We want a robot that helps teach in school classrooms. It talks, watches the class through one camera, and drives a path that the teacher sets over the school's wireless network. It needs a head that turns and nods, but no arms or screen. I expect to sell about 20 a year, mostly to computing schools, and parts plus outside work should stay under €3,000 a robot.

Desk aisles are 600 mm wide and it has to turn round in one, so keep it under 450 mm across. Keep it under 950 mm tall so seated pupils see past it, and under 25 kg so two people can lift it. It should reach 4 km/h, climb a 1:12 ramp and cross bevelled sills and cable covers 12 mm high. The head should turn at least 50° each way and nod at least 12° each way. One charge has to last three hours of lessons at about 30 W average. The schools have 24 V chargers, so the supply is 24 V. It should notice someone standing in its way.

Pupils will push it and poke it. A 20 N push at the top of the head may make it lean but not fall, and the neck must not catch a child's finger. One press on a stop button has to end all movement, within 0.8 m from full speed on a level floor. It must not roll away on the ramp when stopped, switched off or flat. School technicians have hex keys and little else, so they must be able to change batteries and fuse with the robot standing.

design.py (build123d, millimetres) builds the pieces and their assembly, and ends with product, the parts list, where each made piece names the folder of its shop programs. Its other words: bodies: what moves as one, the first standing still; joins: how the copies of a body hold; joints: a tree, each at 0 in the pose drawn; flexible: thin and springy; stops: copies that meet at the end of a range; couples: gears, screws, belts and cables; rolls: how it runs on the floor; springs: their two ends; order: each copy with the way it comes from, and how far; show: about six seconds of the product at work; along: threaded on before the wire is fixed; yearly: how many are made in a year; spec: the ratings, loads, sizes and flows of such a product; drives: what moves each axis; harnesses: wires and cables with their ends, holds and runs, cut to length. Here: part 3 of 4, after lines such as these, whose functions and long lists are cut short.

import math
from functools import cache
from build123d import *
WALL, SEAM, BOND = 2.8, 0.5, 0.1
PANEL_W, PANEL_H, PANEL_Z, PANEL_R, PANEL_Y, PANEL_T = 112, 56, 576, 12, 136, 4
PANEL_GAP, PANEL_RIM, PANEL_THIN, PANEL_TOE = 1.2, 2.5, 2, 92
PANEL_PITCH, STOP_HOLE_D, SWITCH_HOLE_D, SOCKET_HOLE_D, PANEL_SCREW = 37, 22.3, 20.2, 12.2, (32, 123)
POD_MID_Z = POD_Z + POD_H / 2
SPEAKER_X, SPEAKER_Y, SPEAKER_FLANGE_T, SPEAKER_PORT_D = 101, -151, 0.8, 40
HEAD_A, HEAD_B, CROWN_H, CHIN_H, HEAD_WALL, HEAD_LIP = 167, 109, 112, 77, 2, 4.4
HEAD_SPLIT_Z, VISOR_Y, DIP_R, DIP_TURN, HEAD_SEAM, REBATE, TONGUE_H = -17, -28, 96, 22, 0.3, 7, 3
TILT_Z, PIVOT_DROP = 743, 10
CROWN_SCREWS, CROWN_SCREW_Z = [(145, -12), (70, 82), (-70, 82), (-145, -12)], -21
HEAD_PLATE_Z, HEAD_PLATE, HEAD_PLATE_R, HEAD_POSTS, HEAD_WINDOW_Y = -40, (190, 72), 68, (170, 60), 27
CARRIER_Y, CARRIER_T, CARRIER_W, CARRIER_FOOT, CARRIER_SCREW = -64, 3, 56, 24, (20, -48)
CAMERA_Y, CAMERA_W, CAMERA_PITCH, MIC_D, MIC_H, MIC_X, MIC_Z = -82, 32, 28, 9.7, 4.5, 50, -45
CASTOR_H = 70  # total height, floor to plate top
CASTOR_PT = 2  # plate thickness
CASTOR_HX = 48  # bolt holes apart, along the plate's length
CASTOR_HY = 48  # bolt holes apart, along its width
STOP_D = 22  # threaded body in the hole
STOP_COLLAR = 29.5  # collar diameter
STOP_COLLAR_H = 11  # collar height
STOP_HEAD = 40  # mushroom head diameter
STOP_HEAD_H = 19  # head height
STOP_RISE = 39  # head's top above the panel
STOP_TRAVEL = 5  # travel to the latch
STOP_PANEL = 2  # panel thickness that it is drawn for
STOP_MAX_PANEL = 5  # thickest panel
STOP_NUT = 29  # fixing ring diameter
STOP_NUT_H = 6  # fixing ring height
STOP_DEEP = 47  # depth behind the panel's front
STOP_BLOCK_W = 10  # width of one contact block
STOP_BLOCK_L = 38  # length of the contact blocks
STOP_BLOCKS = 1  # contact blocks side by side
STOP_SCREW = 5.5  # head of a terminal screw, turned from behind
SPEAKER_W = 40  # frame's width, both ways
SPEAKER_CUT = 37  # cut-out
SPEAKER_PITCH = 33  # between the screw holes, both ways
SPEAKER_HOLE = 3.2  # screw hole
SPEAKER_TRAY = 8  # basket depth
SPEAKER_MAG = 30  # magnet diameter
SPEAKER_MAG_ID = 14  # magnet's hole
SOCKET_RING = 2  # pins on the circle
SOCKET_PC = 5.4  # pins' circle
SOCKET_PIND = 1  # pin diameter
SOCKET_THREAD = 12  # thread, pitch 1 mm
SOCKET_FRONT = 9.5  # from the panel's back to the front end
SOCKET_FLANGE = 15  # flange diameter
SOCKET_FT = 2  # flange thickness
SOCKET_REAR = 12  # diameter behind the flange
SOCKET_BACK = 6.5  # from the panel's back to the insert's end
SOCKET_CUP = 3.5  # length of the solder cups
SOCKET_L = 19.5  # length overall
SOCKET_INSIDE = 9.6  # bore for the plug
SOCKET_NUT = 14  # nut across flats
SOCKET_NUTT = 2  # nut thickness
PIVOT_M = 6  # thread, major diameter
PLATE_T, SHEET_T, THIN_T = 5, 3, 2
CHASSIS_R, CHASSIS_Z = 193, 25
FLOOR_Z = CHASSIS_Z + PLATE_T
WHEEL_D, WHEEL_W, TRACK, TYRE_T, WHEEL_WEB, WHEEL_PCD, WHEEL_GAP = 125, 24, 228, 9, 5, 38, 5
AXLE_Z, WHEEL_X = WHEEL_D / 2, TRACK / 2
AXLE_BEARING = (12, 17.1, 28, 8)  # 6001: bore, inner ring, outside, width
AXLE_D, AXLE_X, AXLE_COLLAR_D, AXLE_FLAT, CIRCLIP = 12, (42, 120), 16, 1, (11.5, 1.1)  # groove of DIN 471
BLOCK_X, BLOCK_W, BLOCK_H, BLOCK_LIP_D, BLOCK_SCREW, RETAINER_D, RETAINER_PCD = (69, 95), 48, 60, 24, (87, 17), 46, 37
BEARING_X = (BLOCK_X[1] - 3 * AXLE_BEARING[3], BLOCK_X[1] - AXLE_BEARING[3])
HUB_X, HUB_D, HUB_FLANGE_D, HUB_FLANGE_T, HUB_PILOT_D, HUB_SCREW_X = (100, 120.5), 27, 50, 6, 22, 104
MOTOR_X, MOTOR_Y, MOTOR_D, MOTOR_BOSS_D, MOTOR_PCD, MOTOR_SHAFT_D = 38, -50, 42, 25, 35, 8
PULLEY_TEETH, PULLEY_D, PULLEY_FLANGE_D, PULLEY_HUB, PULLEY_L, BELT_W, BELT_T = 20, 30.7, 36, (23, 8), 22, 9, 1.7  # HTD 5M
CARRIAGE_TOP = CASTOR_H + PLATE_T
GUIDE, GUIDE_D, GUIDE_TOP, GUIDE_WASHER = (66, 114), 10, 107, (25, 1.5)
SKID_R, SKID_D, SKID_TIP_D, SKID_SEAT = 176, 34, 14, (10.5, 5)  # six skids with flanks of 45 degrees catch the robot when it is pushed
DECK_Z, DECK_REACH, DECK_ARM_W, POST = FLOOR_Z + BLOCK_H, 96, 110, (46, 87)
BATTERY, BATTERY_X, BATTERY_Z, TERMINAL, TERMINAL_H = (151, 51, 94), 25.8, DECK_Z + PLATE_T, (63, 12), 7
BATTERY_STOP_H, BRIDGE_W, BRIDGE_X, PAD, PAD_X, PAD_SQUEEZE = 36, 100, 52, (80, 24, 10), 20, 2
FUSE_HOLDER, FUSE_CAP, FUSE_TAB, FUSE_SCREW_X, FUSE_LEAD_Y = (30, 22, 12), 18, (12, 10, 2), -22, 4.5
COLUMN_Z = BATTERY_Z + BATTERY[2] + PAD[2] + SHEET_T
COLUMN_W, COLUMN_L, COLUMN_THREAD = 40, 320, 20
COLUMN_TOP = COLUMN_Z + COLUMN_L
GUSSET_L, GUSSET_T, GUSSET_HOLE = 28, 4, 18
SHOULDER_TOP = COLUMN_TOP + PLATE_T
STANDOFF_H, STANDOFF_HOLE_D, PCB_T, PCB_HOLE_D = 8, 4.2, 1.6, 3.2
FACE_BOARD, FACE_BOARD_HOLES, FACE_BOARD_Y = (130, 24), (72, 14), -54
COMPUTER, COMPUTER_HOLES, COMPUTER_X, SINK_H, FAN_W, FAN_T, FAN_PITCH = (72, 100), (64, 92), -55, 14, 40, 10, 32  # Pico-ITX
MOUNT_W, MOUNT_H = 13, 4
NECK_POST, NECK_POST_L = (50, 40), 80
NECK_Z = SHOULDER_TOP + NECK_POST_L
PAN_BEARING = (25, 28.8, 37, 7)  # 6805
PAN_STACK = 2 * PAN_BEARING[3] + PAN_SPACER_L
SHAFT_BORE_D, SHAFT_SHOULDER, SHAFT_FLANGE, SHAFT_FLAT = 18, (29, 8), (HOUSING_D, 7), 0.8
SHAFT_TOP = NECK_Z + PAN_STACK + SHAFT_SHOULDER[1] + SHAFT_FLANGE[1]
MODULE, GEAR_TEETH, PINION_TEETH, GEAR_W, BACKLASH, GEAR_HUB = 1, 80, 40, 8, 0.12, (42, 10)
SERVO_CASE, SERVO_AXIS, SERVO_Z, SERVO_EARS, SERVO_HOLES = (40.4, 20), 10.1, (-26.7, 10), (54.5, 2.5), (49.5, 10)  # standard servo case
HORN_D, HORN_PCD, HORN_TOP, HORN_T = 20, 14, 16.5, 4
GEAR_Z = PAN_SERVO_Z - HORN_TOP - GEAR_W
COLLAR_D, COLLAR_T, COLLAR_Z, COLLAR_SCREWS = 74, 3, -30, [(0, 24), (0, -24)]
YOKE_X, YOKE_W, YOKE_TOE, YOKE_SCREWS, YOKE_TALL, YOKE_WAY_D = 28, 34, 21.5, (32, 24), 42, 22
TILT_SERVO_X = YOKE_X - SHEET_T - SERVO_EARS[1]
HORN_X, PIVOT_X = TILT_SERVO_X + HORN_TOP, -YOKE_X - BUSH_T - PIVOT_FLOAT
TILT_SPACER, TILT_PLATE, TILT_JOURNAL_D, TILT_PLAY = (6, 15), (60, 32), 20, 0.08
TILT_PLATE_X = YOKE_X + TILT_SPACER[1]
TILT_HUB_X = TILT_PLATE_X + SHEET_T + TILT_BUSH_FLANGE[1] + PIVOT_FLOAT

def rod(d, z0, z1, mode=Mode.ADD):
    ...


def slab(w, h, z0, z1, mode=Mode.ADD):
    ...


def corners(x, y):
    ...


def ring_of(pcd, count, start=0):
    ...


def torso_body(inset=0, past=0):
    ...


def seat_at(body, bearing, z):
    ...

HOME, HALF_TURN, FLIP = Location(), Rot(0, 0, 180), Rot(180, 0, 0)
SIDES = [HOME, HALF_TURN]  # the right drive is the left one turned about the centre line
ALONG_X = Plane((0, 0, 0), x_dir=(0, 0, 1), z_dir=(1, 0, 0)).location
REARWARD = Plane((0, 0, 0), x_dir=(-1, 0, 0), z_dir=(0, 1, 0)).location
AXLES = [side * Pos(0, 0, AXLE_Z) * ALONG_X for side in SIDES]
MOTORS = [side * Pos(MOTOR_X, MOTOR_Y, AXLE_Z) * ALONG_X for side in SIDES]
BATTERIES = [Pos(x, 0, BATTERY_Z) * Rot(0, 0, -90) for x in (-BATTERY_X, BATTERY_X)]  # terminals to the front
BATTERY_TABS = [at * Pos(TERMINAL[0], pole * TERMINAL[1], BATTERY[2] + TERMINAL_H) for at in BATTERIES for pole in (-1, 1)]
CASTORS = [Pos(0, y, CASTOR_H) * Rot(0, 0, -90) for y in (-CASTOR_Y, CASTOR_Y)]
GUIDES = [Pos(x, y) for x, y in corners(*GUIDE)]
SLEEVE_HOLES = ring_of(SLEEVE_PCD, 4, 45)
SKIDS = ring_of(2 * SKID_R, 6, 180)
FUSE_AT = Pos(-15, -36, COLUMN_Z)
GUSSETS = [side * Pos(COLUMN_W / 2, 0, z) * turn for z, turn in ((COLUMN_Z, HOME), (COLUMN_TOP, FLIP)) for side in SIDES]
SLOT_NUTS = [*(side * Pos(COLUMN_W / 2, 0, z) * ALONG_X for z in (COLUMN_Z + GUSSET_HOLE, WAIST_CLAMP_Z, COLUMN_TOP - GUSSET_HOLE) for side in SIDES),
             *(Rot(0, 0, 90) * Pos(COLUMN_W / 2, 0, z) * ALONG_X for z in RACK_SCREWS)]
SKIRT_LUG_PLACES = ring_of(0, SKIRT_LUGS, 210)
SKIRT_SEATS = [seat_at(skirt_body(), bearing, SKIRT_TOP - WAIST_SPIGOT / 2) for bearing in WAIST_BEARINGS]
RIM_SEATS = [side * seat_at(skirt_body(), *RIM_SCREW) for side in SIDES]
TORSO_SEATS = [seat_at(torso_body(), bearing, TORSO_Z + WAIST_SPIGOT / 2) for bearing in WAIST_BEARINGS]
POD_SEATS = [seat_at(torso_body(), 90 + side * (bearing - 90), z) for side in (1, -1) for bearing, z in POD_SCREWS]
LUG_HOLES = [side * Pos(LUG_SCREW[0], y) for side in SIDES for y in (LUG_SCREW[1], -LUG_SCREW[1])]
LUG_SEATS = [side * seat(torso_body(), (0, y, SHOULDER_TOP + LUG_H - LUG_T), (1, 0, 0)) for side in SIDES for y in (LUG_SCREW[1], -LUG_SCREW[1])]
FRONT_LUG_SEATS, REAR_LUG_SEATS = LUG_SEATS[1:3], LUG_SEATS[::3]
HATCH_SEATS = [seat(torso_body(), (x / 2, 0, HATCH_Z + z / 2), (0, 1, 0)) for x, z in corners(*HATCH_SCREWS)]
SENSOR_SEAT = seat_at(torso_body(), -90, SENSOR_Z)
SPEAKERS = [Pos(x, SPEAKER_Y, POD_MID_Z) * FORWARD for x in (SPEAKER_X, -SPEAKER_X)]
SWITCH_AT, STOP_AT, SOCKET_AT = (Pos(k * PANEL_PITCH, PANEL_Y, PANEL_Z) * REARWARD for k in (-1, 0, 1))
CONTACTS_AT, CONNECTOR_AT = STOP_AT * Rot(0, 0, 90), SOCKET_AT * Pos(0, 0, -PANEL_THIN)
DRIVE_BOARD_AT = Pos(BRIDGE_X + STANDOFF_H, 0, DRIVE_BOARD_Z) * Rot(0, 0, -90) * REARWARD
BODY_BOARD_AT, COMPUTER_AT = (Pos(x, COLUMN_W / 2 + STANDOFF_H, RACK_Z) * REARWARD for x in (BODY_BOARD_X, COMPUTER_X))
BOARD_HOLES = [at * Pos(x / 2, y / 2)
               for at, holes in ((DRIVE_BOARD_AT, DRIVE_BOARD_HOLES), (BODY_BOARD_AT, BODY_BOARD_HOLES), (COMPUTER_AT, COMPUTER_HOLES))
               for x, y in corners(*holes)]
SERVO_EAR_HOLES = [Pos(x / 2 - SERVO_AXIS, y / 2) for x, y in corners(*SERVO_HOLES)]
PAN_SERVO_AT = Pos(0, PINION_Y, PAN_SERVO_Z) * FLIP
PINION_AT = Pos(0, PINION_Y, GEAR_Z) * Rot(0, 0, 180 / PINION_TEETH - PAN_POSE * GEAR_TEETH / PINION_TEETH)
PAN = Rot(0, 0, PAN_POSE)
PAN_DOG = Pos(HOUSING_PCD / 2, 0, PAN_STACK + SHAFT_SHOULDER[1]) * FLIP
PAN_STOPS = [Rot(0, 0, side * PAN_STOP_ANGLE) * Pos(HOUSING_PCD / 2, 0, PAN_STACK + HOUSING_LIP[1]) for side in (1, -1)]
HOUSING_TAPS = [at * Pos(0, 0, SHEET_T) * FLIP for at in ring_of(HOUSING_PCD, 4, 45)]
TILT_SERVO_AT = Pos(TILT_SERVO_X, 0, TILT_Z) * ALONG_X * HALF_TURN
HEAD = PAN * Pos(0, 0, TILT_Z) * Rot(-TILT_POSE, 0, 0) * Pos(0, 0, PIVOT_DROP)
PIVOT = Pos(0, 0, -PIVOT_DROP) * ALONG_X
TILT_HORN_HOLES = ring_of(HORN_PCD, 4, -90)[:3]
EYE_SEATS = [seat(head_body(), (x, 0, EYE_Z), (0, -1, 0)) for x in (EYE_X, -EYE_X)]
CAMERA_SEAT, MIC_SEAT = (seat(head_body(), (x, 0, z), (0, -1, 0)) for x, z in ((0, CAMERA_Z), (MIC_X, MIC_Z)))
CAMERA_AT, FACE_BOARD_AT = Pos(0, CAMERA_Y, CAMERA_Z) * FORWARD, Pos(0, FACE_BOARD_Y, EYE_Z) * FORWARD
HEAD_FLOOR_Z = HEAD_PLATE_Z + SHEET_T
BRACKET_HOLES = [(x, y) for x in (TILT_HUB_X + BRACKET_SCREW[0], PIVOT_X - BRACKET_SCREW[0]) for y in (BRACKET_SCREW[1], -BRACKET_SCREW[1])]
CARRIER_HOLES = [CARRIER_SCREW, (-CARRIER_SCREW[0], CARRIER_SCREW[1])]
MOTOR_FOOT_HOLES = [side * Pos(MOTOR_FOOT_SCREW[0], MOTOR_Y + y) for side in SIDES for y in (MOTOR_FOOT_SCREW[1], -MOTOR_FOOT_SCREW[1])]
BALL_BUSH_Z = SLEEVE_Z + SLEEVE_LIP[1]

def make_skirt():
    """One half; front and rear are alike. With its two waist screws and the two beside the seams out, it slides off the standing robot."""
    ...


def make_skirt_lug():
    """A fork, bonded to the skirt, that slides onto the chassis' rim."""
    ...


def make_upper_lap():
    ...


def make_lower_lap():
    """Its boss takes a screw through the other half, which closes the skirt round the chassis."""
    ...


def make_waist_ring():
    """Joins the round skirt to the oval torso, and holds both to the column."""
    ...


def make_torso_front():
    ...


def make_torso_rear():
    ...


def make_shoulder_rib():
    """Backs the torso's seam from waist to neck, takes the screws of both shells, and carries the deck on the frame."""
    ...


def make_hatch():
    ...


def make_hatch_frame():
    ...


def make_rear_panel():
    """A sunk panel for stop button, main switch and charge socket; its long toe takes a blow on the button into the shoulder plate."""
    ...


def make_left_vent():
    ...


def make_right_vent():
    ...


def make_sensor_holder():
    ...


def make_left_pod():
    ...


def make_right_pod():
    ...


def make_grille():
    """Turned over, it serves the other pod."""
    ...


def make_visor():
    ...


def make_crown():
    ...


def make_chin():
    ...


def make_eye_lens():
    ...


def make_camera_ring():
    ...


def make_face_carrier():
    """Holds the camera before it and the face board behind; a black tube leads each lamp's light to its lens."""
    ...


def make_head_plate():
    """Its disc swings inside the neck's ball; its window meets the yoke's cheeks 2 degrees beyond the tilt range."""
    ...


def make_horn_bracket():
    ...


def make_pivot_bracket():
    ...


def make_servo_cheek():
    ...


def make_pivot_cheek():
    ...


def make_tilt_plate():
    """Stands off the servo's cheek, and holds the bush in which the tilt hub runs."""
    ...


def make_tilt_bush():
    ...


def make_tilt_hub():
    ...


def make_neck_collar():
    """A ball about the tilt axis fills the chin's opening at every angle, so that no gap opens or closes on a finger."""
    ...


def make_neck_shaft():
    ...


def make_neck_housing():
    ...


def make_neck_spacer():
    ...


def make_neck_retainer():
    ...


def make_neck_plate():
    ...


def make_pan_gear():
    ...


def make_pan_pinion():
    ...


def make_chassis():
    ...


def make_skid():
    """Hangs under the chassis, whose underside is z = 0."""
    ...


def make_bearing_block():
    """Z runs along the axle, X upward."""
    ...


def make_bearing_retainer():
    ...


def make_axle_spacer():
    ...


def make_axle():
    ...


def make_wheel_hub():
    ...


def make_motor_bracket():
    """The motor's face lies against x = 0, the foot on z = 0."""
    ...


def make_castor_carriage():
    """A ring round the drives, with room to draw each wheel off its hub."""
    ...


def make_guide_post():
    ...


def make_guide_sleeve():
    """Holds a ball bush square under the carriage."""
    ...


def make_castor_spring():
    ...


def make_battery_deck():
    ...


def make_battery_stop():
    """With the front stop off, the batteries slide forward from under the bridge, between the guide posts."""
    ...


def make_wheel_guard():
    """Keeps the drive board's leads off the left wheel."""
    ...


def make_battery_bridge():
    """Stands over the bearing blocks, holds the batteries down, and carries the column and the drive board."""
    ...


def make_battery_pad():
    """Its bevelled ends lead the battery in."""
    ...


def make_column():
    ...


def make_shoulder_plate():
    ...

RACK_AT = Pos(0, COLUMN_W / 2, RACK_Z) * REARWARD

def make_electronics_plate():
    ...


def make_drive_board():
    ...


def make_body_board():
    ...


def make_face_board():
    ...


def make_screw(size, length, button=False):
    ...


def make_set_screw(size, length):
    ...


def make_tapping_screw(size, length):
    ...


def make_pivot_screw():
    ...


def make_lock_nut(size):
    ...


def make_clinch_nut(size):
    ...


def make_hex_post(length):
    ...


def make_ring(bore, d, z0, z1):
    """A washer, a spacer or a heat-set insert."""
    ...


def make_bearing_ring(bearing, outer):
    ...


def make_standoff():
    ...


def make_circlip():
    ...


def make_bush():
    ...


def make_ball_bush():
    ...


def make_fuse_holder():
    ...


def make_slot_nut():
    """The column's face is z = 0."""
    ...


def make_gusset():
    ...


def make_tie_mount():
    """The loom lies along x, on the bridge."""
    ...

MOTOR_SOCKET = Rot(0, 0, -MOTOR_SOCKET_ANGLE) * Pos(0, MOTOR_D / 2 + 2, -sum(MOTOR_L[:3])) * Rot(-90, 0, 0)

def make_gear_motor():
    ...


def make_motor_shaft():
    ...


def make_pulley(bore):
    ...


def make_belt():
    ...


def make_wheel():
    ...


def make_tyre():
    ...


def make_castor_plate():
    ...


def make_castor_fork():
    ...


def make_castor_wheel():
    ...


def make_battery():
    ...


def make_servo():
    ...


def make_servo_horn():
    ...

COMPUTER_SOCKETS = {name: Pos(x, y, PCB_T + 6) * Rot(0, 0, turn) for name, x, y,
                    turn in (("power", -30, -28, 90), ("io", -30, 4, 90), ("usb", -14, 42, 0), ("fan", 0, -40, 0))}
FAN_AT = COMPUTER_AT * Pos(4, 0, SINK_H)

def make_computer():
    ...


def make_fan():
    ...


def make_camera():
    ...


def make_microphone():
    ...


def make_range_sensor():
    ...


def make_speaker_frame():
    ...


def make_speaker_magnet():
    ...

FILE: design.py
def make_speaker_cone():
    a, c, low, roll = SPEAKER_CUT / 2 - 1.5, SPEAKER_MAG_ID / 2 - 1.4, -SPEAKER_TRAY + 2.5, 0.08 * SPEAKER_W
    with BuildPart() as cone:
        with BuildSketch(Plane.XZ):  # edge, half-round roll, cone and dust cap: one curve drawn twice, 0.4 mm apart
            with BuildLine():
                for z in (0.8, 1.2):
                    Line((a + 1.5, z), (a - 0.5, z))
                    ThreePointArc((a - 0.5, z), (a - 0.5 - roll / 2, z + 0.35 * roll), (a - 0.5 - roll, z))
                    Line((a - 0.5 - roll, z), (c, low + z))
                    ThreePointArc((c, low + z), (c / 2, low + z + 0.26 * c), (0, low + z + 0.35 * c))
                Line((a + 1.5, 0.8), (a + 1.5, 1.2))
                Line((0, low + 0.35 * c + 0.8), (0, low + 0.35 * c + 1.2))
            make_face()
        revolve(axis=Axis.Z)
        with BuildSketch(Plane.XY.offset(0.8)):  # the card ring that holds the edge down
            Circle(SPEAKER_W / 2 - 0.5)
            Circle(a + 0.5, mode=Mode.SUBTRACT)
            with GridLocations(SPEAKER_PITCH, SPEAKER_PITCH, 2, 2):
                Circle(SPEAKER_HOLE, mode=Mode.SUBTRACT)
        extrude(amount=1.2)
    return cone.part


def make_speaker_terminals():
    inner = SPEAKER_MAG / 2 - 0.9
    long = min(SPEAKER_CUT / 2 - 0.8, SPEAKER_MAG / 2 + 8) - inner  # so that the tags pass the cut-out
    with BuildPart() as terminals:
        with Locations((0, -inner, -SPEAKER_TRAY)):
            Box(10, 2.8, 1, align=(Align.CENTER, Align.MAX, Align.MAX))  # fibre board under the bowl's floor
        with Locations((-3, -inner, -SPEAKER_TRAY - 1), (3, -inner, -SPEAKER_TRAY - 1)):
            Box(2.4, long, 0.5, align=(Align.CENTER, Align.MAX, Align.MAX))
    return terminals.part


def make_stop_body():
    with BuildPart() as body:
        Cylinder(STOP_COLLAR / 2, STOP_COLLAR_H, align=(Align.CENTER, Align.CENTER, Align.MIN))
        fillet(body.edges().group_by(Axis.Z)[-1], 1.2)
        Cylinder(STOP_D / 2, STOP_MAX_PANEL + STOP_NUT_H + 2, rotation=(180, 0, 0), align=(Align.CENTER, Align.CENTER, Align.MIN))
        with Locations((0, 0, STOP_COLLAR_H)):
            Cylinder(0.41 * STOP_D + 0.15, 2 * STOP_TRAVEL + 2, mode=Mode.SUBTRACT)  # the head's stem slides here
    return body.part


def make_stop_head():
    with BuildPart() as head:
        with Locations((0, 0, STOP_RISE - STOP_HEAD_H / 2)):
            Cylinder(STOP_HEAD / 2, STOP_HEAD_H)
        fillet(head.edges().group_by(Axis.Z)[-1], 0.5 * STOP_HEAD_H)
        fillet(head.edges().group_by(Axis.Z)[0], 1.5)
        with Locations((0, 0, STOP_COLLAR_H - 0.8)):
            Cylinder(0.41 * STOP_D, STOP_RISE - STOP_COLLAR_H - 2, align=(Align.CENTER, Align.CENTER, Align.MIN))
        with BuildSketch(Plane.XY.offset(STOP_RISE)):  # arrows that show the way to turn
            for a in (0, 120, 240):
                SlotArc(CenterArc((0, 0), 0.19 * STOP_HEAD, a, 60), 0.035 * STOP_HEAD)
                with Locations(Location((0.19 * STOP_HEAD * math.cos(math.radians(a)), 0.19 * STOP_HEAD * math.sin(math.radians(a)), 0),
                                        (0, 0, a + 30))):
                    RegularPolygon(0.07 * STOP_HEAD, 3)
        extrude(amount=-0.7, mode=Mode.SUBTRACT)
    return head.part


def make_stop_nut():
    with BuildPart() as nut:
        with Locations((0, 0, -STOP_PANEL - STOP_NUT_H / 2)):
            Cylinder(STOP_NUT / 2, STOP_NUT_H)
            with PolarLocations(STOP_NUT / 2, 12):
                Cylinder(0.05 * STOP_NUT, STOP_NUT_H, mode=Mode.SUBTRACT)
            Cylinder(STOP_D / 2, STOP_NUT_H, mode=Mode.SUBTRACT)
    return nut.part


def make_stop_contacts():
    top = -STOP_MAX_PANEL - STOP_NUT_H - 2
    with BuildPart() as contacts:
        with Locations((0, 0, top - 3)):
            Box(STOP_COLLAR, STOP_COLLAR, 6)  # coupling on the body's end
        fillet(contacts.edges().filter_by(Axis.Z), 2)
        with Locations((0, 0, (top - 6 - STOP_DEEP) / 2)):
            with GridLocations(STOP_BLOCK_W, 0, STOP_BLOCKS, 1):
                Box(STOP_BLOCK_W - 0.3, STOP_BLOCK_L, STOP_DEEP + top - 6)
        with GridLocations(STOP_BLOCK_W, STOP_BLOCK_L, STOP_BLOCKS, 2):
            with Locations((0, 0, 8 - STOP_DEEP)):
                Box(4.5, 12, 4.5, mode=Mode.SUBTRACT)  # the wire goes in at the block's end
        with GridLocations(STOP_BLOCK_W, STOP_BLOCK_L - 10, STOP_BLOCKS, 2):
            with Locations((0, 0, -STOP_DEEP)):
                Cylinder(STOP_SCREW / 2 + 0.5, 6, mode=Mode.SUBTRACT)
            with Locations((0, 0, 2.2 - STOP_DEEP)):
                Cylinder(STOP_SCREW / 2, 2.4)  # terminal screw, sunk
            with Locations((0, 0, 1 - STOP_DEEP)):
                Box(STOP_SCREW, 1, 1.6, mode=Mode.SUBTRACT)
    return contacts.part


def make_main_switch():
    with BuildPart() as switch:
        rod(23, 0, 2)
        rod(SWITCH_HOLE_D - 0.2, -14, 0)
        with Locations(Pos(0, 0, 2) * Rot(10, 0, 0)):
            rod(16.6, -2, 2)
        slab(SWITCH_HOLE_D + 1, 4, -PANEL_THIN - 2, -PANEL_THIN)  # snap catches
        with GridLocations(0, 7, 1, 2):
            slab(4.8, 0.8, -22, -14)
    return switch.part


def make_socket_shell():
    with BuildPart() as shell:
        with BuildSketch(Plane.XY.offset(-SOCKET_BACK)):
            Circle(SOCKET_REAR / 2)
        extrude(amount=SOCKET_BACK)
        with BuildSketch(Plane.XY.offset(-SOCKET_FT)):
            Circle(SOCKET_FLANGE / 2)
        extrude(amount=SOCKET_FT)
        with BuildSketch():
            Circle(SOCKET_THREAD / 2)
        extrude(amount=SOCKET_FRONT)
        chamfer(shell.faces().sort_by(Axis.Z)[-1].edges(), 0.4)
        Cylinder(SOCKET_INSIDE / 2, 3 * SOCKET_L, mode=Mode.SUBTRACT)
        with Locations((0, SOCKET_INSIDE / 2, 0)):  # the slot for the plug's key
            Box(2.2, 1.2, SOCKET_FRONT + 1, align=(Align.CENTER, Align.CENTER, Align.MIN), mode=Mode.SUBTRACT)
    return shell.part


def make_socket_insert():
    with BuildPart() as insert:
        with Locations((0, 0, -SOCKET_BACK)):
            Cylinder(SOCKET_INSIDE / 2, SOCKET_BACK + 1, align=(Align.CENTER, Align.CENTER, Align.MIN))
        with PolarLocations(SOCKET_PC / 2, SOCKET_RING, start_angle=90 + 180 / SOCKET_RING):
            Cylinder(SOCKET_PIND / 2, 3 * SOCKET_L, mode=Mode.SUBTRACT)
    return insert.part


def make_socket_pins():
    with BuildPart() as pins:
        with BuildSketch(Plane.XY.offset(-SOCKET_BACK - SOCKET_CUP)) as ends:
            with PolarLocations(SOCKET_PC / 2, SOCKET_RING, start_angle=90 + 180 / SOCKET_RING):
                Circle(SOCKET_PIND / 2)
        extrude(amount=SOCKET_L - 2)
        chamfer(pins.faces().group_by(Axis.Z)[-1].edges(), 0.2 * SOCKET_PIND)
        with BuildSketch(Plane.XY.offset(-SOCKET_BACK - SOCKET_CUP)):  # hollow ends for the solder
            with PolarLocations(SOCKET_PC / 2, SOCKET_RING, start_angle=90 + 180 / SOCKET_RING):
                Circle(0.32 * SOCKET_PIND)
        extrude(amount=SOCKET_CUP - 0.5, mode=Mode.SUBTRACT)
    return pins.part


def make_socket_nut():
    with BuildPart() as nut:
        with BuildSketch(Plane.XY.offset(2)):
            RegularPolygon(SOCKET_NUT / 2, 6, major_radius=False)
            Circle(SOCKET_THREAD / 2 + 0.04, mode=Mode.SUBTRACT)
        extrude(amount=SOCKET_NUTT)
    return nut.part


# ---- Where the looms are tied
ON_COLUMN = ALONG_X * Pos(0, 0, COLUMN_W / 2)
MOTOR_LEAD_Z = BATTERY_Z + BATTERY_STOP_H - 10  # the left motor's lead goes round behind the batteries
TIE_MOUNTS = [
    Pos(46, BATTERY[0] / 2 + THIN_T, MOTOR_LEAD_Z) * REARWARD,
    *(Rot(0, 0, 90) * Pos(0, 0, z) * ON_COLUMN for z in (250, 345)),
    *(Rot(0, 0, 90) * Pos(SHEET_T, 0, z) * ON_COLUMN for z in (420, 468)),
    HEAD * Pos(2, CARRIER_Y + CARRIER_T, -12) * REARWARD,
    Pos(14, 14, SHOULDER_TOP) * Rot(0, 0, 90),
    PAN * Pos(SHEET_T - YOKE_X, 0, 710) * ALONG_X,
    Pos(110, 0, COLUMN_TOP) * FLIP * Rot(0, 0, 90),
    Pos(0, 0, 380) * ON_COLUMN * Rot(0, 0, 90),
    Pos(42, -38, COLUMN_Z),
    PAN * Pos(TILT_SERVO_X + SERVO_Z[0], 0, 764) * ALONG_X * FLIP * Rot(0, 0, 90),
    Pos(-BRIDGE_X - SHEET_T, 0, MOTOR_LEAD_Z) * Rot(0, 0, 90) * REARWARD,
    Pos(-30, BATTERY[0] / 2 + THIN_T, MOTOR_LEAD_Z) * REARWARD,
]


def up(places, z):
    """The same places, each moved along its own z."""
    return [(place if isinstance(place, Location) else Pos(*place)) * Pos(0, 0, z) for place in places]


def each(places, pattern):
    return [place * spot for place in places for spot in up(pattern, 0)]


def square(pitch, other=None):
    return corners(pitch / 2, (other or pitch) / 2)


if __name__ == "__main__":
    skirt, skirt_lug, grille, eye_lens = make_skirt(), make_skirt_lug(), make_grille(), make_eye_lens()
    block, retainer, axle_spacer, axle, hub = make_bearing_block(), make_bearing_retainer(), make_axle_spacer(), make_axle(), make_wheel_hub()
    motor_bracket, motor, motor_shaft, belt = make_motor_bracket(), make_gear_motor(), make_motor_shaft(), make_belt()
    motor_pulley, axle_pulley, wheel, tyre, circlip = make_pulley(MOTOR_SHAFT_D), make_pulley(AXLE_D), make_wheel(), make_tyre(), make_circlip()
    castor_top, castor_fork, castor_wheel = make_castor_plate(), make_castor_fork(), make_castor_wheel()
    guide_post, guide_sleeve, ball_bush, spring = make_guide_post(), make_guide_sleeve(), make_ball_bush(), make_castor_spring()
    skid, rib, upper_lap, lower_lap = make_skid(), make_shoulder_rib(), make_upper_lap(), make_lower_lap()
    battery, battery_stop, battery_pad, gusset, slot_nut = make_battery(), make_battery_stop(), make_battery_pad(), make_gusset(), make_slot_nut()
    servo, horn, standoff, tie_mount = make_servo(), make_servo_horn(), make_standoff(), make_tie_mount()
    basket, magnet, cone, tags = make_speaker_frame(), make_speaker_magnet(), make_speaker_cone(), make_speaker_terminals()
    screw, set_screw, tapping_screw, post = map(cache, (make_screw, make_set_screw, make_tapping_screw, make_hex_post))
    lock_nut, clinch_nut, ring, bearing_ring = map(cache, (make_lock_nut, make_clinch_nut, make_ring, make_bearing_ring))
    axle_bearings = [at for place in AXLES for x in BEARING_X for at in up([place], x)]
    pan_bearings = [Pos(0, 0, z) for z in (NECK_Z, NECK_Z + PAN_STACK - PAN_BEARING[3])]
    pulley_gap, set_x, under_skin = AXLE_X[0] - MOTOR_X, AXLE_X[0] + PULLEY_HUB[1] / 2, -WALL - BOND
    panel_holes, tilt_axis = corners(*PANEL_SCREW)[:2], PAN * Pos(0, 0, TILT_Z) * ALONG_X
    tilt_ears = each([tilt_axis * HALF_TURN], SERVO_EAR_HOLES)

    assembly = Compound(children=[
        Pos(0, 0, CHASSIS_Z) * make_chassis(),  # Chassis-1
        *[at * skid for at in up(SKIDS, CHASSIS_Z)],  # Skid
        *[at * FLIP * screw(5, 10, button=True) for at in up(SKIDS, CHASSIS_Z - SKID_SEAT[1])],  # Skid screw
        *[at * block for at in AXLES],  # Bearing block
        *[at * bearing_ring(AXLE_BEARING, outer=True) for at in axle_bearings],  # Axle bearing outer
        *[at * bearing_ring(AXLE_BEARING, outer=False) for at in axle_bearings],  # Axle bearing inner
        *[at * axle_spacer for at in up(AXLES, BEARING_X[0] + AXLE_BEARING[3])],  # Axle spacer
        *[at * retainer for at in up(AXLES, BLOCK_X[1])],  # Bearing retainer
        *[at * screw(3, 8, button=True) for at in each(up(AXLES, BLOCK_X[1] + THIN_T), ring_of(RETAINER_PCD, 4))],  # Retainer screw
        *[at * axle for at in AXLES],  # Axle
        *[at * circlip for at in up(AXLES, BEARING_X[0])],  # Circlip
        *[at * axle_pulley for at in up(AXLES, AXLE_X[0])],  # Axle pulley
        *[at * ALONG_X * Pos(0, 0, AXLE_D / 2 - AXLE_FLAT + 6) * set_screw(4, 6) for at in up(AXLES, set_x)],  # Axle set screw
        *[at * hub for at in AXLES],  # Wheel hub
        *[at * ALONG_X * Pos(0, 0, AXLE_D / 2 - AXLE_FLAT + 8) * set_screw(4, 8) for at in up(AXLES, HUB_SCREW_X)],  # Hub set screw
        *[at * ring(5.3, 15, 0, 1) for at in up(AXLES, HUB_X[1])],  # Hub washer
        *[at * screw(5, 10, button=True) for at in up(AXLES, HUB_X[1] + 1)],  # Hub screw
        *[at * wheel for at in up(AXLES, WHEEL_X)],  # Wheel
        *[at * tyre for at in up(AXLES, WHEEL_X)],  # Tyre
        *[at * screw(4, 12) for at in each(up(AXLES, WHEEL_X + WHEEL_WEB), ring_of(WHEEL_PCD, 4, 45))],  # Wheel screw
        *[at * motor_bracket for at in each(SIDES, [(MOTOR_X, MOTOR_Y, FLOOR_Z)])],  # Motor bracket
        *[at * motor for at in MOTORS],  # Gear motor
        *[at * motor_shaft for at in MOTORS],  # Motor shaft
        *[at * screw(4, 8, button=True) for at in each(up(MOTORS, SHEET_T), ring_of(MOTOR_PCD, 4, 45))],  # Motor screw
        *[at * motor_pulley for at in up(MOTORS, pulley_gap)],  # Motor pulley
        *[at * ALONG_X * Pos(0, 0, MOTOR_SHAFT_D / 2 - 1 + 8) * set_screw(4, 8) for at in up(MOTORS, set_x - MOTOR_X)],  # Motor set screw
        *[at * belt for at in up(AXLES, AXLE_X[0] + (PULLEY_HUB[1] + PULLEY_L) / 2)],  # Belt

        *[at * clinch_nut(5) for at in up(MOTOR_FOOT_HOLES, FLOOR_Z + SHEET_T)],  # Tension nut
        *[at * FLIP * screw(5, 12, button=True) for at in up(MOTOR_FOOT_HOLES, CHASSIS_Z)],  # Tension screw
        *[at * FLIP * screw(5, 14) for at in up(corners(*BLOCK_SCREW) + corners(*POST), CHASSIS_Z)],  # Chassis screw
        Pos(0, 0, CASTOR_H) * make_castor_carriage(),  # Castor carriage-1
        *[at * castor_top for at in CASTORS],  # Castor top
        *[at * castor_fork for at in CASTORS],  # Castor fork
        *[at * castor_wheel for at in CASTORS],  # Castor wheel
        *[at * screw(6, 16, button=True) for at in each(up(CASTORS, PLATE_T), square(CASTOR_HX, CASTOR_HY))],  # Castor screw
        *[at * FLIP * lock_nut(6) for at in each(up(CASTORS, -CASTOR_PT), square(CASTOR_HX, CASTOR_HY))],  # Castor nut
        *[at * guide_post for at in GUIDES],  # Guide post
        *[at * guide_sleeve for at in GUIDES],  # Guide sleeve
        *[at * ball_bush for at in up(GUIDES, BALL_BUSH_Z)],  # Ball bush
        *[at * screw(4, 12) for at in each(up(GUIDES, CARRIAGE_TOP), SLEEVE_HOLES)],  # Sleeve screw
        *[at * spring for at in up(GUIDES, CARRIAGE_TOP)],  # Castor spring
        *[at * ring(5.3, GUIDE_WASHER[0], 0, GUIDE_WASHER[1]) for at in up(GUIDES, GUIDE_TOP)],  # Guide washer
        *[at * screw(5, 12, button=True) for at in each(up(GUIDES, CHASSIS_Z), [FLIP]) + up(GUIDES, GUIDE_TOP + GUIDE_WASHER[1])],  # Guide screw
        *[at * post(BLOCK_H) for at in up(corners(*POST), FLOOR_Z)],  # Deck post
        Pos(0, 0, DECK_Z) * make_battery_deck(),  # Battery deck-1
        *[at * battery for at in BATTERIES],  # Battery
        *[at * battery_stop for at in up(SIDES, BATTERY_Z)],  # Battery stop
        *[Pos(x, 0, BATTERY_Z + BATTERY[2] + (PAD[2] - PAD_SQUEEZE) / 2) * Rot(0, 0, 90) * battery_pad for x in (-PAD_X, PAD_X)],  # Battery pad
        Pos(0, 0, BATTERY_Z) * make_battery_bridge(),  # Battery bridge-1
        FUSE_AT * make_fuse_holder(),  # Fuse holder-1
        FUSE_AT * Pos(FUSE_SCREW_X, 0, FUSE_TAB[2]) * screw(3, 6),  # Fuse screw-1
        Pos(0, 0, BATTERY_Z + SHEET_T) * make_wheel_guard(),  # Wheel guard-1
        *[at * screw(5, 20) for at in up(corners(*BLOCK_SCREW)[::3], BATTERY_Z + SHEET_T + THIN_T)],  # Guard screw
        *[at * screw(5, 16) for at in up(corners(*POST), BATTERY_Z + THIN_T) + up(corners(*BLOCK_SCREW)[1:3], BATTERY_Z + SHEET_T)],  # Deck screw
        Pos(0, 0, COLUMN_Z) * make_column(),  # Column-1
        *[at * screw(8, 20) for at in (Pos(0, 0, COLUMN_Z - SHEET_T) * FLIP, Pos(0, 0, SHOULDER_TOP))],  # Column screw
        *[at * gusset for at in GUSSETS],  # Gusset
        *[at * slot_nut for at in SLOT_NUTS],  # Slot nut
        *[at * screw(5, 12, button=True) for at in up(SLOT_NUTS[:6], GUSSET_T) + up(SLOT_NUTS[6:], SHEET_T)],  # Slot screw
        *[at * Pos(GUSSET_HOLE, 0) * FLIP * screw(5, 16, button=True) for at in up(GUSSETS[:2], -SHEET_T) + up(GUSSETS[2:], -PLATE_T)],  # Gusset screw
        *[at * Pos(GUSSET_HOLE, 0, GUSSET_T) * lock_nut(5) for at in GUSSETS],  # Gusset nut
        HOME * make_waist_ring(),  # Waist ring-1
        *[at * ring(4, 5, -6, 0) for at in up(SKIRT_SEATS + TORSO_SEATS, under_skin)],  # Waist insert
        RACK_AT * make_electronics_plate(),  # Electronics plate-1
        *[at * standoff for at in up(BOARD_HOLES, -STANDOFF_H)],  # Standoff
        DRIVE_BOARD_AT * make_drive_board(),  # Drive board-1
        BODY_BOARD_AT * make_body_board(),  # Body board-1
        COMPUTER_AT * make_computer(),  # Computer-1
        *[at * screw(3, 6) for at in up(BOARD_HOLES, PCB_T)],  # Board screw
        FAN_AT * make_fan(),  # Fan-1
        *[at * screw(3, 16) for at in each(up([FAN_AT], FAN_T), square(FAN_PITCH))],  # Fan screw
        *[at * tie_mount for at in TIE_MOUNTS],  # Tie mount
        Pos(0, 0, COLUMN_TOP) * make_shoulder_plate(),  # Shoulder plate-1
        HOME * make_rear_panel(),  # Rear panel-1
        *[at * FLIP * ring(4, 5, -6, 0) for at in up(panel_holes, SHOULDER_TOP)],  # Panel insert
        *[at * FLIP * screw(4, 10) for at in up(panel_holes + LUG_HOLES, COLUMN_TOP)],  # Shoulder plate screw
        STOP_AT * make_stop_body(),  # Stop body-1
        STOP_AT * make_stop_head(),  # Stop button-1
        STOP_AT * Pos(0, 0, STOP_PANEL - PANEL_T) * make_stop_nut(),  # Stop nut-1
        CONTACTS_AT * make_stop_contacts(),  # Stop contact-1
        SWITCH_AT * make_main_switch(),  # Main switch-1
        CONNECTOR_AT * make_socket_shell(),  # Charge socket-1
        CONNECTOR_AT * make_socket_insert(),  # Socket insulator-1
        CONNECTOR_AT * make_socket_pins(),  # Socket pins-1
        CONNECTOR_AT * make_socket_nut(),  # Socket nut-1
        *[at * post(NECK_POST_L) for at in up(corners(*NECK_POST), SHOULDER_TOP)],  # Neck post
        *[at * screw(5, 12) for at in each(up(corners(*NECK_POST), COLUMN_TOP), [FLIP]) + up(corners(*NECK_POST), NECK_Z + SHEET_T)],  # Neck post screw
        Pos(0, 0, NECK_Z) * make_neck_plate(),  # Neck plate-1
        Pos(0, 0, NECK_Z) * make_neck_housing(),  # Neck housing-1
        Pos(0, 0, NECK_Z - SHEET_T) * make_neck_retainer(),  # Neck retainer-1
        *[at * screw(4, 14) for at in each([Pos(0, 0, NECK_Z)], up(HOUSING_TAPS, 2 * SHEET_T))],  # Housing screw
        *[at * bearing_ring(PAN_BEARING, outer=True) for at in pan_bearings],  # Pan bearing outer
        *[at * bearing_ring(PAN_BEARING, outer=False) for at in pan_bearings],  # Pan bearing inner
        Pos(0, 0, NECK_Z + PAN_BEARING[3]) * make_neck_spacer(),  # Neck spacer-1
        PAN * Pos(0, 0, NECK_Z) * make_neck_shaft(),  # Neck shaft-1
        PAN * Pos(0, 0, GEAR_Z) * make_pan_gear(),  # Pan gear-1
        PAN * Pos(PAN_BEARING[0] / 2 - SHAFT_FLAT + 8, 0, GEAR_Z - GEAR_HUB[1] / 2) * ALONG_X * set_screw(4, 8),  # Gear set screw-1
        *[Pos(0, 0, NECK_Z) * at * screw(4, 6) for at in (PAN * PAN_DOG, *PAN_STOPS)],  # Stop screw
        PINION_AT * make_pan_pinion(),  # Pan pinion-1
        *[at * FLIP * screw(3, 12) for at in each([PINION_AT], ring_of(HORN_PCD, 4))],  # Pinion screw
        *[at * servo for at in (PAN_SERVO_AT, PAN * TILT_SERVO_AT)],  # Servo
        *[at * horn for at in (PINION_AT * Pos(0, 0, GEAR_W + HORN_TOP) * FLIP, HEAD * PIVOT * Pos(0, 0, TILT_SERVO_X))],  # Servo horn
        *[at * FLIP * screw(3, 10) for at in each([PAN_SERVO_AT], SERVO_EAR_HOLES)],  # Pan servo screw
        *[PAN_SERVO_AT * at * lock_nut(3) for at in up(SERVO_EAR_HOLES, SERVO_EARS[1] + SHEET_T)],  # Pan servo nut
        PAN * Pos(0, 0, SHAFT_TOP) * make_neck_collar(),  # Neck collar-1
        *[PAN * at * screw(3, 8) for at in up(COLLAR_SCREWS, SHAFT_TOP + COLLAR_T)],  # Collar screw
        PAN * Pos(0, 0, SHAFT_TOP) * make_servo_cheek(),  # Servo cheek-1
        PAN * Pos(0, 0, SHAFT_TOP + SHEET_T) * HALF_TURN * make_pivot_cheek(),  # Pivot cheek-1
        *[PAN * at * screw(3, 12) for at in up(square(*YOKE_SCREWS), SHAFT_TOP + 2 * SHEET_T)],  # Yoke screw
        *[at * ring(3.2, TILT_SPACER[0], 0, TILT_SPACER[1]) for at in up(tilt_ears, YOKE_X)],  # Tilt spacer
        tilt_axis * HALF_TURN * Pos(0, 0, TILT_PLATE_X) * make_tilt_plate(),  # Tilt plate-1
        tilt_axis * Pos(0, 0, TILT_PLATE_X + SHEET_T) * make_tilt_bush(),  # Tilt bush-1
        HEAD * PIVOT * make_tilt_hub(),  # Tilt hub-1
        *[at * screw(3, 30, button=True) for at in up(tilt_ears, TILT_PLATE_X + SHEET_T)],  # Tilt servo screw
        *[PAN * TILT_SERVO_AT * at * FLIP * lock_nut(3) for at in SERVO_EAR_HOLES],  # Tilt servo nut
        tilt_axis * Pos(0, 0, -YOKE_X) * FLIP * make_pivot_screw(),  # Pivot screw-1
        tilt_axis * Pos(0, 0, SHEET_T - YOKE_X) * lock_nut(PIVOT_M),  # Pivot nut-1
        HEAD * PIVOT * Pos(0, 0, PIVOT_X) * make_bush(),  # Pivot bush-1
        HEAD * Pos(PIVOT_X, 0, HEAD_FLOOR_Z) * HALF_TURN * make_pivot_bracket(),  # Pivot bracket-1
        HEAD * Pos(TILT_HUB_X, 0, HEAD_FLOOR_Z) * make_horn_bracket(),  # Horn bracket-1
        *[HEAD * PIVOT * at * screw(3, 16) for at in up(TILT_HORN_HOLES, TILT_HUB_X + SHEET_T)],  # Horn screw
        HEAD * Pos(0, 0, HEAD_PLATE_Z) * make_head_plate(),  # Head plate-1
        *[HEAD * at * FLIP * clinch_nut(3) for at in up(BRACKET_HOLES + CARRIER_HOLES, HEAD_PLATE_Z)],  # Head plate nut
        *[HEAD * at * screw(3, 8) for at in up(BRACKET_HOLES + CARRIER_HOLES, HEAD_FLOOR_Z + SHEET_T) + up(square(*HEAD_POSTS), HEAD_FLOOR_Z)],  # Head plate screw
        HEAD * make_chin(),  # Chin-1
        *[HEAD * at * ring(3, 4, -4, 0) for at in up(square(*HEAD_POSTS), HEAD_PLATE_Z)],  # Chin insert
        HEAD * MIC_SEAT * Pos(0, 0, -HEAD_WALL - 1) * make_microphone(),  # Microphone-1
        HEAD * make_face_carrier(),  # Face carrier-1
        HEAD * CAMERA_AT * make_camera(),  # Camera-1
        *[HEAD * CAMERA_AT * at * tapping_screw(2.2, 6.5) for at in up(square(CAMERA_PITCH), PCB_T)],  # Camera screw
        HEAD * FACE_BOARD_AT * make_face_board(),  # Face board-1
        *[HEAD * FACE_BOARD_AT * at * FLIP * tapping_screw(2.9, 9.5) for at in up(square(*FACE_BOARD_HOLES), 0)],  # Face board screw
        HEAD * make_crown(),  # Crown-1
        *[HEAD * at * FLIP * ring(3, 4, -4, 0) for at in up(CROWN_SCREWS, HEAD_SPLIT_Z - HEAD_SEAM)],  # Crown insert
        *[HEAD * at * FLIP * screw(3, 8) for at in up(CROWN_SCREWS, CROWN_SCREW_Z)],  # Crown screw
        HEAD * make_visor(),  # Visor-1
        *[HEAD * at * eye_lens for at in up(EYE_SEATS, -HEAD_WALL - 0.3)],  # Eye lens
        HEAD * CAMERA_SEAT * Pos(0, 0, -0.1) * make_camera_ring(),  # Camera ring-1
        HOME * make_torso_front(),  # Torso front-1
        *[at * rib for at in SIDES],  # Shoulder rib
        *[at * ring(4, 5, -6, 0) for at in each(up(LUG_HOLES, SHOULDER_TOP), [FLIP]) + up(LUG_SEATS, under_skin)],  # Rib insert
        HOME * make_left_pod(),  # Left pod-1
        HOME * make_right_pod(),  # Right pod-1
        *[at * FLIP * ring(4, 5, -6, 0) for at in POD_SEATS],  # Pod insert
        *[at * FLIP * screw(4, 8, button=True) for at in up(POD_SEATS, -WALL - 0.05)],  # Pod screw
        *[at * basket for at in SPEAKERS],  # Speaker frame
        *[at * magnet for at in SPEAKERS],  # Speaker magnet
        *[at * cone for at in SPEAKERS],  # Speaker cone
        *[at * tags for at in SPEAKERS],  # Speaker terminals
        *[at * tapping_screw(2.9, 9.5) for at in each(up(SPEAKERS, SPEAKER_FLANGE_T), square(SPEAKER_PITCH))],  # Speaker screw
        *[Pos(0, 0, POD_MID_Z) * Rot(0, turn, 0) * grille for turn in (0, 180)],  # Grille
        HOME * make_left_vent(),  # Left vent-1
        HOME * make_right_vent(),  # Right vent-1
        SENSOR_SEAT * make_sensor_holder(),  # Sensor holder-1
        SENSOR_SEAT * Pos(0, 0, -0.5) * make_range_sensor(),  # Range sensor-1
        HOME * make_torso_rear(),  # Torso rear-1
        HOME * make_hatch_frame(),  # Hatch frame-1
        *[at * ring(4, 5, -6, 0) for at in up(HATCH_SEATS, under_skin)],  # Hatch insert
        HOME * make_hatch(),  # Hatch-1
        *[at * skirt for at in SIDES],  # Skirt
        *[at * upper_lap for at in SIDES],  # Upper lap
        *[at * lower_lap for at in SIDES[::-1]],  # Lower lap
        *[at * skirt_lug for at in SKIRT_LUG_PLACES],  # Skirt lug
        *[at * ring(4, 5, -6, 0) for at in up(RIM_SEATS, under_skin)],  # Skirt insert
        *[at * screw(4, 8, button=True) for at in RIM_SEATS],  # Skirt screw
        *[at * screw(4, 8, button=True) for at in up(TORSO_SEATS, BOND) + REAR_LUG_SEATS + HATCH_SEATS + SKIRT_SEATS + FRONT_LUG_SEATS],  # Shell screw
    ])


def n(name, *numbers):
    return [f"{name}-{k}" for k in numbers]


def span(name, first, last):
    return n(name, *range(first, last + 1))


def xyz(place, x=0, y=0, z=0):
    return [round(v, 3) for v in (place * Pos(x, y, z)).position]


def way(place, x=0, y=0, z=1):
    return [round(v, 5) for v in (place * Pos(x, y, z)).position - place.position]


def tapped(size, places, depth):
    return [{"male": False, "d": size, "pitch": {3: 0.5, 4: 0.7, 5: 0.8, 6: 1, 8: 1.25, 12: 1, 22: 1.5}[size], "from": xyz(at),
             "to": xyz(at, z=-depth)} for at in places]


def threaded(size, start, depth):
    return [{**tapped(size, [Pos(0, 0, start)], depth)[0], "male": True}]


def made(folder, material, finish, threads=None):
    return {"folder": folder, "material": material, "finish": finish, **({"threads": threads} if threads else {})}


def unit(name, material, finish, grams, threads=None):
    return {"bought": name, "material": material, "finish": finish, "grams": grams, **({"threads": threads} if threads else {})}


def put(copies, origin=None, travel=30):
    return {"put": [copies] if isinstance(copies, str) else copies, **({"from": origin, "travel": travel} if origin else {})}


def put_along(copies, places, sign=1):
    return [put(copy, way(at, z=sign), 15) for copy, at in zip(copies, places)]


def group(name, *steps):
    return {"group": name, "steps": list(steps)}


ABOVE, BELOW, FRONT, BACK, LEFT, RIGHT = [0, 0, 1], [0, 0, -1], [0, -1, 0], [0, 1, 0], [1, 0, 0], [-1, 0, 0]
HEAD_UP, HEAD_DOWN, HEAD_FRONT, HEAD_BACK, HEAD_LEFT, HEAD_RIGHT = (way(HEAD, *v) for v in (ABOVE, BELOW, FRONT, BACK, LEFT, RIGHT))
WHITE, BLACK, NATURAL, ZINC, ALUMINIUM = "gloss white paint", "black plastic", "white plastic", "zinc steel", "aluminium"
STEEL, BAR_ALLOY, SHEET_ALLOY = "mild steel S235", "aluminium 6061-T6", "aluminium 5052-H32"
GEAR_MOTOR = "planetary gear motor 42 mm, 24 V, 19:1, 200 rpm, 1.5 N m, 2.5 A, Hall encoder, with power-off brake 0.05 N m, 0.17 A"
SERVO = ("serial bus servo, standard case, metal gears, 270 deg, 6 V, 2 N m, with disc horn, "
         "torque limit, overload and heat cut-out, position and load return")
CASTOR, DRIVE_WHEEL = "swivel castor, top plate 60 x 60, 50 x 20 rubber, 40 kg", "drive wheel 125 x 24, rubber on aluminium, four holes on 38"
STOP_BUTTON = "emergency stop button 22 mm, 40 mm head, twist release, 1 NC"
CHARGE_SOCKET = "GX aviation connector, 12 mm panel socket, 2 pins, 125 V, 5 A"
LOUDSPEAKER = "full-range loudspeaker 40 x 40 x 18, 8 ohm, 3 W"
DRIVE_SIDES = [("left", 1, LEFT, RIGHT), ("right", 2, RIGHT, LEFT)]


def drive_steps(side, k, outside, inside):
    first, second = ([f"Axle bearing outer-{j}", f"Axle bearing inner-{j}"] for j in (2 * k - 1, 2 * k))
    return [
        group(f"{side} axle", put(f"Bearing block-{k}"), put(first, outside), put(f"Axle spacer-{k}", outside), put(second, outside),
              put(f"Bearing retainer-{k}", outside), put(span("Retainer screw", 4 * k - 3, 4 * k), outside), put(f"Axle-{k}", outside, 60),
              put(f"Circlip-{k}", inside, 35), put(f"Axle pulley-{k}", inside), put(f"Axle set screw-{k}", ABOVE),
              put(f"Wheel hub-{k}", outside), put(f"Hub washer-{k}", outside), put(f"Hub screw-{k}", outside), put(f"Hub set screw-{k}", ABOVE),
              put([f"Wheel-{k}", f"Tyre-{k}"], outside), put(span("Wheel screw", 4 * k - 3, 4 * k), outside)),
        put(f"@{side} axle", ABOVE, 60), put(n("Chassis screw", k, 5 - k), BELOW),
        group(f"{side} motor", put(f"Motor bracket-{k}"), put(n("Tension nut", 2 * k - 1, 2 * k), ABOVE),
              put([f"Gear motor-{k}", f"Motor shaft-{k}"], inside, 60),
              put(span("Motor screw", 4 * k - 3, 4 * k), outside), put(f"Motor pulley-{k}", outside), put(f"Motor set screw-{k}", ABOVE)),
        put(f"@{side} motor", ABOVE, 100),
        {"put": [f"Belt-{k}"], "in_place": "wound"},  # an endless belt, looped over both pulleys while the motor is loose
        put(n("Tension screw", 2 * k - 1, 2 * k), BELOW)]


def castor_steps(k):
    return [put([f"Castor top-{k}", f"Castor fork-{k}", f"Castor wheel-{k}"], BELOW, 60), put(span("Castor screw", 4 * k - 3, 4 * k), ABOVE),
            put(span("Castor nut", 4 * k - 3, 4 * k), BELOW, 15)]


def header(board, ref):
    return {"board": f"{board} board-1", "ref": ref}


def end(copy, by, at, **more):
    return {"on": copy, "by": by, "at": xyz(at), "out": way(at), "row": way(at, *LEFT), **more}


def behind(place, depth):
    return place * Pos(0, 0, -depth) * FLIP * Rot(0, 0, 90)


def tie(k, bundle):
    return {"tie": f"Tie mount-{k}", "at": xyz(TIE_MOUNTS[k - 1], z=MOUNT_H + bundle / 2), "along": way(TIE_MOUNTS[k - 1], *LEFT)}


def chest_tape(bearing):
    at = seat_at(torso_body(), bearing, 548)
    return {"by": "tape", "on": "Torso front-1", "at": xyz(at, z=-WALL - 1.8), "along": list(Vector(way(at)).cross(Vector(ABOVE)))}


def led(place, *points):
    return [xyz(place, *point) for point in points]


def wires(first, second, size, *rows):
    """Each row: net, pin at the first end, pin at the second, colour, amps."""
    return [[net, f"{first}.{a}", f"{second}.{b}", f"{size} {colour}", amps] for net, a, b, colour, amps in rows]


def jumper(name, after, first, second, route, size, nets, colours, amps, cover="twisted", **holds):
    """A lead between two ends, wired pin to pin."""
    rows = [(net, k, k, colour, amps) for k, (net, colour) in enumerate(zip(nets.split(), colours.split()), 1)]
    return {"name": name, "after": after, "ends": {"a": first, "b": second}, "holds": holds, "runs": [{"via": ["a", *route, "b"], "cover": cover}],
            "wires": wires("a", "b", size, *rows)}


def motor_lead(side, k, ref, route, **holds):
    s = side[0]
    return {"name": f"{side} motor", "after": "Guard screw-2", "holds": holds, "runs": [{"via": ["motor", *route, "board"], "cover": "braid"}],
            "ends": {"board": {**header("Drive", ref), "keyed": f"label {s}"},
                     "motor": end(f"Gear motor-{k}", "Micro-Fit 2x4", MOTORS[k - 1] * MOTOR_SOCKET)},
            "wires": wires("board", "motor", "AWG22 silicone", (f"M{s}A", 1, 1, "red", 2.5), (f"M{s}B", 3, 3, "white", 2.5))
            + wires("board", "motor", "AWG26 silicone", ("+3V3", 2, 2, "blue", 0.02), (f"ENC_{s}A", 5, 5, "yellow", 0.01),
                    ("GND", 6, 6, "black", 0.02), (f"ENC_{s}B", 7, 7, "green", 0.01), ("COIL", 4, 4, "violet", 0.17),
                    ("BRAKE_LOW", 8, 8, "grey", 0.17))}


def fuse_lead(k, side, route):
    at = FUSE_AT * Pos(FUSE_HOLDER[0] / 2, side * FUSE_LEAD_Y, FUSE_HOLDER[2] / 2) * ALONG_X
    return jumper(f"Battery link {k}", "Deck screw-4", end("Fuse holder-1", "lead", at), end(f"Battery-{k}", "spade 6.3", BATTERY_TABS[k]), route,
                  "AWG16 silicone", f"LINK{k}", "blue", 6, "sleeve")


def servo_plug(side):
    """One half of the plug pair that is tied to the tilt servo's back."""
    return end("Tie mount-12", "JST SM 3", TIE_MOUNTS[11] * Pos(0, 0, MOUNT_H + 3.5) * Rot(0, 90 * side, 0) * Rot(0, 0, 90))


# Rails
#   BAT      two 12 V batteries with a 10 A fuse in their series link, and insulated spades; the main switch makes it +24V;
#            Battery link, Battery lead, Column loom
#   CHARGE   28.8 V 1.5 A from the rear socket, through a diode; the controller senses it and blocks driving; Column loom
#   AUX      +24V behind the flat-battery cut-off (off under 21.2 V) and a 1.5 A resettable fuse, 0.8 A to the body board; Column loom
#   COIL     AUX behind the stop button, 0.36 A: the relay's coil, the precharge and both wheel brakes; Column loom, Left motor, Right motor
#   VM       +24V behind the relay, 6 A, precharged and sensed. The stop button cuts all four drives: it opens the relay and lets the brakes
#            close, and gates turn the bridges and the servos' converter off. The computer runs on; the relay closes again only on a new command
#   VS       VM behind a 1.5 A resettable fuse, for the servos' converter; Column loom
#   +3V3     1 A converter on the drive board, for up to 42 V in; wheel controller and encoders
#   +5V      5 A converter on the body board, 3.1 A at most: computer, fan, camera, amplifier; as +5V_LOW, behind 0.2 A, eyes and range sensor
#   +6V      5 A converter on the body board, with a resettable fuse for each servo that holds 1.1 A and is sure to trip at 1.95 A
#   What the controller does with its inputs is a matter of firmware, which is no part of this design.
# Loads
#   gear motors, 2.5 A each, 5 A peak: a DRV8874 bridge each (6 A peak); their encoders go to the ATmega328P; Left motor, Right motor
#   wheel brakes, 0.17 A each: between COIL and a transistor of the controller. Their springs close them at a stop, a reset, a flat battery
#            or with the main switch off: 0.95 N m a wheel, where a 1:12 ramp asks 0.55; Left motor, Right motor
#   servos, 1 A each, 2.3 A stalled: on one serial wire, over which the computer reads position, load and heat. A servo that is held goes
#            slack by its own cut-out, and its fuse backs that up; Pan servo, Tilt servo. Tilt servo, eyes and camera: Neck loom
#   speakers: PAM8403; Speakers. Fan, Range sensor and Microphone have their own leads
HARNESSES = [
    motor_lead("Left", 1, "J3", [125, [-84, -83, 102], [-76, -70, 120], [-63, -35, 121], "flank", 112, [-62, 55, 121], [-53, 80, 121], "rear right",
                                 77, "rear left", 148, [72, 70, 126], [86, 30, 133], [90, -5, 128]],
               **{"flank": tie(13, 5.2), "rear right": tie(14, 5.2), "rear left": tie(1, 5.2)}),
    motor_lead("Right", 2, "J4", [95, [84, 83, 102], [86, 70, 116], [91, 42, 116]]),
    fuse_lead(1, -1, [80, [13, -43, 214], [10, -52, 232], [-6, -60, 232]]),
    fuse_lead(2, 1, [70, [16, -32, 213], [23, -42, 228], [17, -56, 230]]),
    {"name": "Battery lead", "after": "@chest",
     "ends": {"board": header("Drive", "J1"), "plus": end("Battery-2", "spade 6.3", BATTERY_TABS[3]),
              "minus": end("Battery-1", "spade 6.3", BATTERY_TABS[0])},
     "holds": {"tie": tie(11, 6.4)},
     "runs": [{"via": ["board", 90, [88, -43, 172], [80, -40, 194], [62, -38, 208], "tie"], "cover": "sleeve"},
              {"via": ["tie", 63, [26, -42, 216], [28, -55, 226], "plus"], "cover": "sleeve"},
              ["tie", 120, [24, -38, 218], [8, -42, 238], [-18, -50, 238], [-33, -60, 223], "minus"]],
     "wires": wires("board", "plus", "AWG16 silicone", ("BAT", 2, 1, "red", 6))
     + wires("board", "minus", "AWG16 silicone", ("GND", 1, 1, "black", 6))},
    {"name": "Column loom", "after": "Shoulder plate screw-2",
     "ends": {"drive": header("Drive", "J2"), "power": header("Drive", "J5"), "body": header("Body", "J1"),
              "switch": end("Main switch-1", "spade 4.8", behind(SWITCH_AT, 22), pitch=7),
              **{name: end("Stop contact-1", "ferrule", CONTACTS_AT * Pos(0, side * STOP_BLOCK_L / 2, 8 - STOP_DEEP) * Rot(-90 * side, 0, 0))
                 for name, side in (("stop", 1), ("coil", -1))},
              "socket": end("Socket pins-1", "solder", CONNECTOR_AT * Pos(0, 0, -SOCKET_BACK - SOCKET_CUP) * FLIP, pitch=SOCKET_PC)},
     "holds": {"low fork": {"at": [60, 22, 213], "along": [-1, 1, 0.2]}, **{f"tie {k}": tie(k, 8) for k in (2, 3, 4, 5)},
               "high fork": {"at": [0, 66, 538], "along": ABOVE}},
     "runs": [["drive", 62, [88, 4, 187], [78, 9, 204], "low fork"], ["power", 76, [87, -20, 185], [78, -4, 204], "low fork"],
              {"via": ["low fork", 90, [32, 36, 215], [6, 31, 226], "tie 2", 97, [0, 31, 285], "tie 3", 77, "tie 4", 49, "tie 5", 85, [0, 44, 495], [0, 62, 517],
                       "high fork"], "cover": "braid"},
              ["tie 3", 100, [14, 42, 378], [36, 54, 399], "body"], ["high fork", 80, [-18, 72, 566], [-35, 86, 576], "switch"],
              ["high fork", 110, [18, 74, 578], [37, 98, 586], "socket"],
              ["high fork", 75, [18, 76, 558], [34, 90, 566], "stop"], ["high fork", 70, [-16, 78, 555], [-30, 92, 563], "coil"]],
     "wires": wires("power", "switch", "AWG16 silicone", ("BAT", 1, 1, "red", 6), ("+24V", 2, 2, "orange", 6))
     + wires("drive", "socket", "AWG22 silicone", ("CHARGE", 1, 1, "brown", 1.5), ("GND", 2, 2, "black", 1.5))
     + wires("drive", "stop", "AWG24 silicone", ("AUX", 3, 1, "yellow", 0.36))
     + wires("drive", "coil", "AWG24 silicone", ("COIL", 4, 1, "violet", 0.36))
     + wires("drive", "body", "AWG22 silicone", ("AUX", 5, 1, "red", 0.8), ("GND", 6, 2, "black", 2.1), ("VS", 9, 5, "orange", 1.3))
     + wires("drive", "body", "AWG26 silicone", ("TX", 7, 3, "green", 0.01), ("RX", 8, 4, "white", 0.01), ("DRIVES_ON", 10, 6, "blue", 0.01))},
    jumper("Computer supply", "Shoulder plate screw-2", header("Body", "J2"), end("Computer-1", "JST XH 4", COMPUTER_AT * COMPUTER_SOCKETS["power"]),
           [70, [-2, 60, 427]], "AWG22", "+5V +5V GND GND", "red red black black", 1.2, "sleeve"),
    jumper("Computer signals", "Shoulder plate screw-2", header("Body", "J3"), end("Computer-1", "JST PH 10", COMPUTER_AT * COMPUTER_SOCKETS["io"]),
           [75, [-2, 62, 459]],
           "AWG28", "TX RX BUS_TX BUS_RX EYES ECHO GND AUDIO_L AUDIO_R GND", "green white orange yellow blue violet black grey brown black", 0.02,
           "sleeve"),
    jumper("Fan", "Fan screw-4", end("Computer-1", "JST PH 2", COMPUTER_AT * COMPUTER_SOCKETS["fan"]),
           end("Fan-1", "lead", FAN_AT * Pos(16, -FAN_W / 2, 6) * Rot(90, 0, 0)),
           [50, [-62, 50, 413], [-74, 50, 422]], "AWG28", "+5V GND", "red black", 0.12),
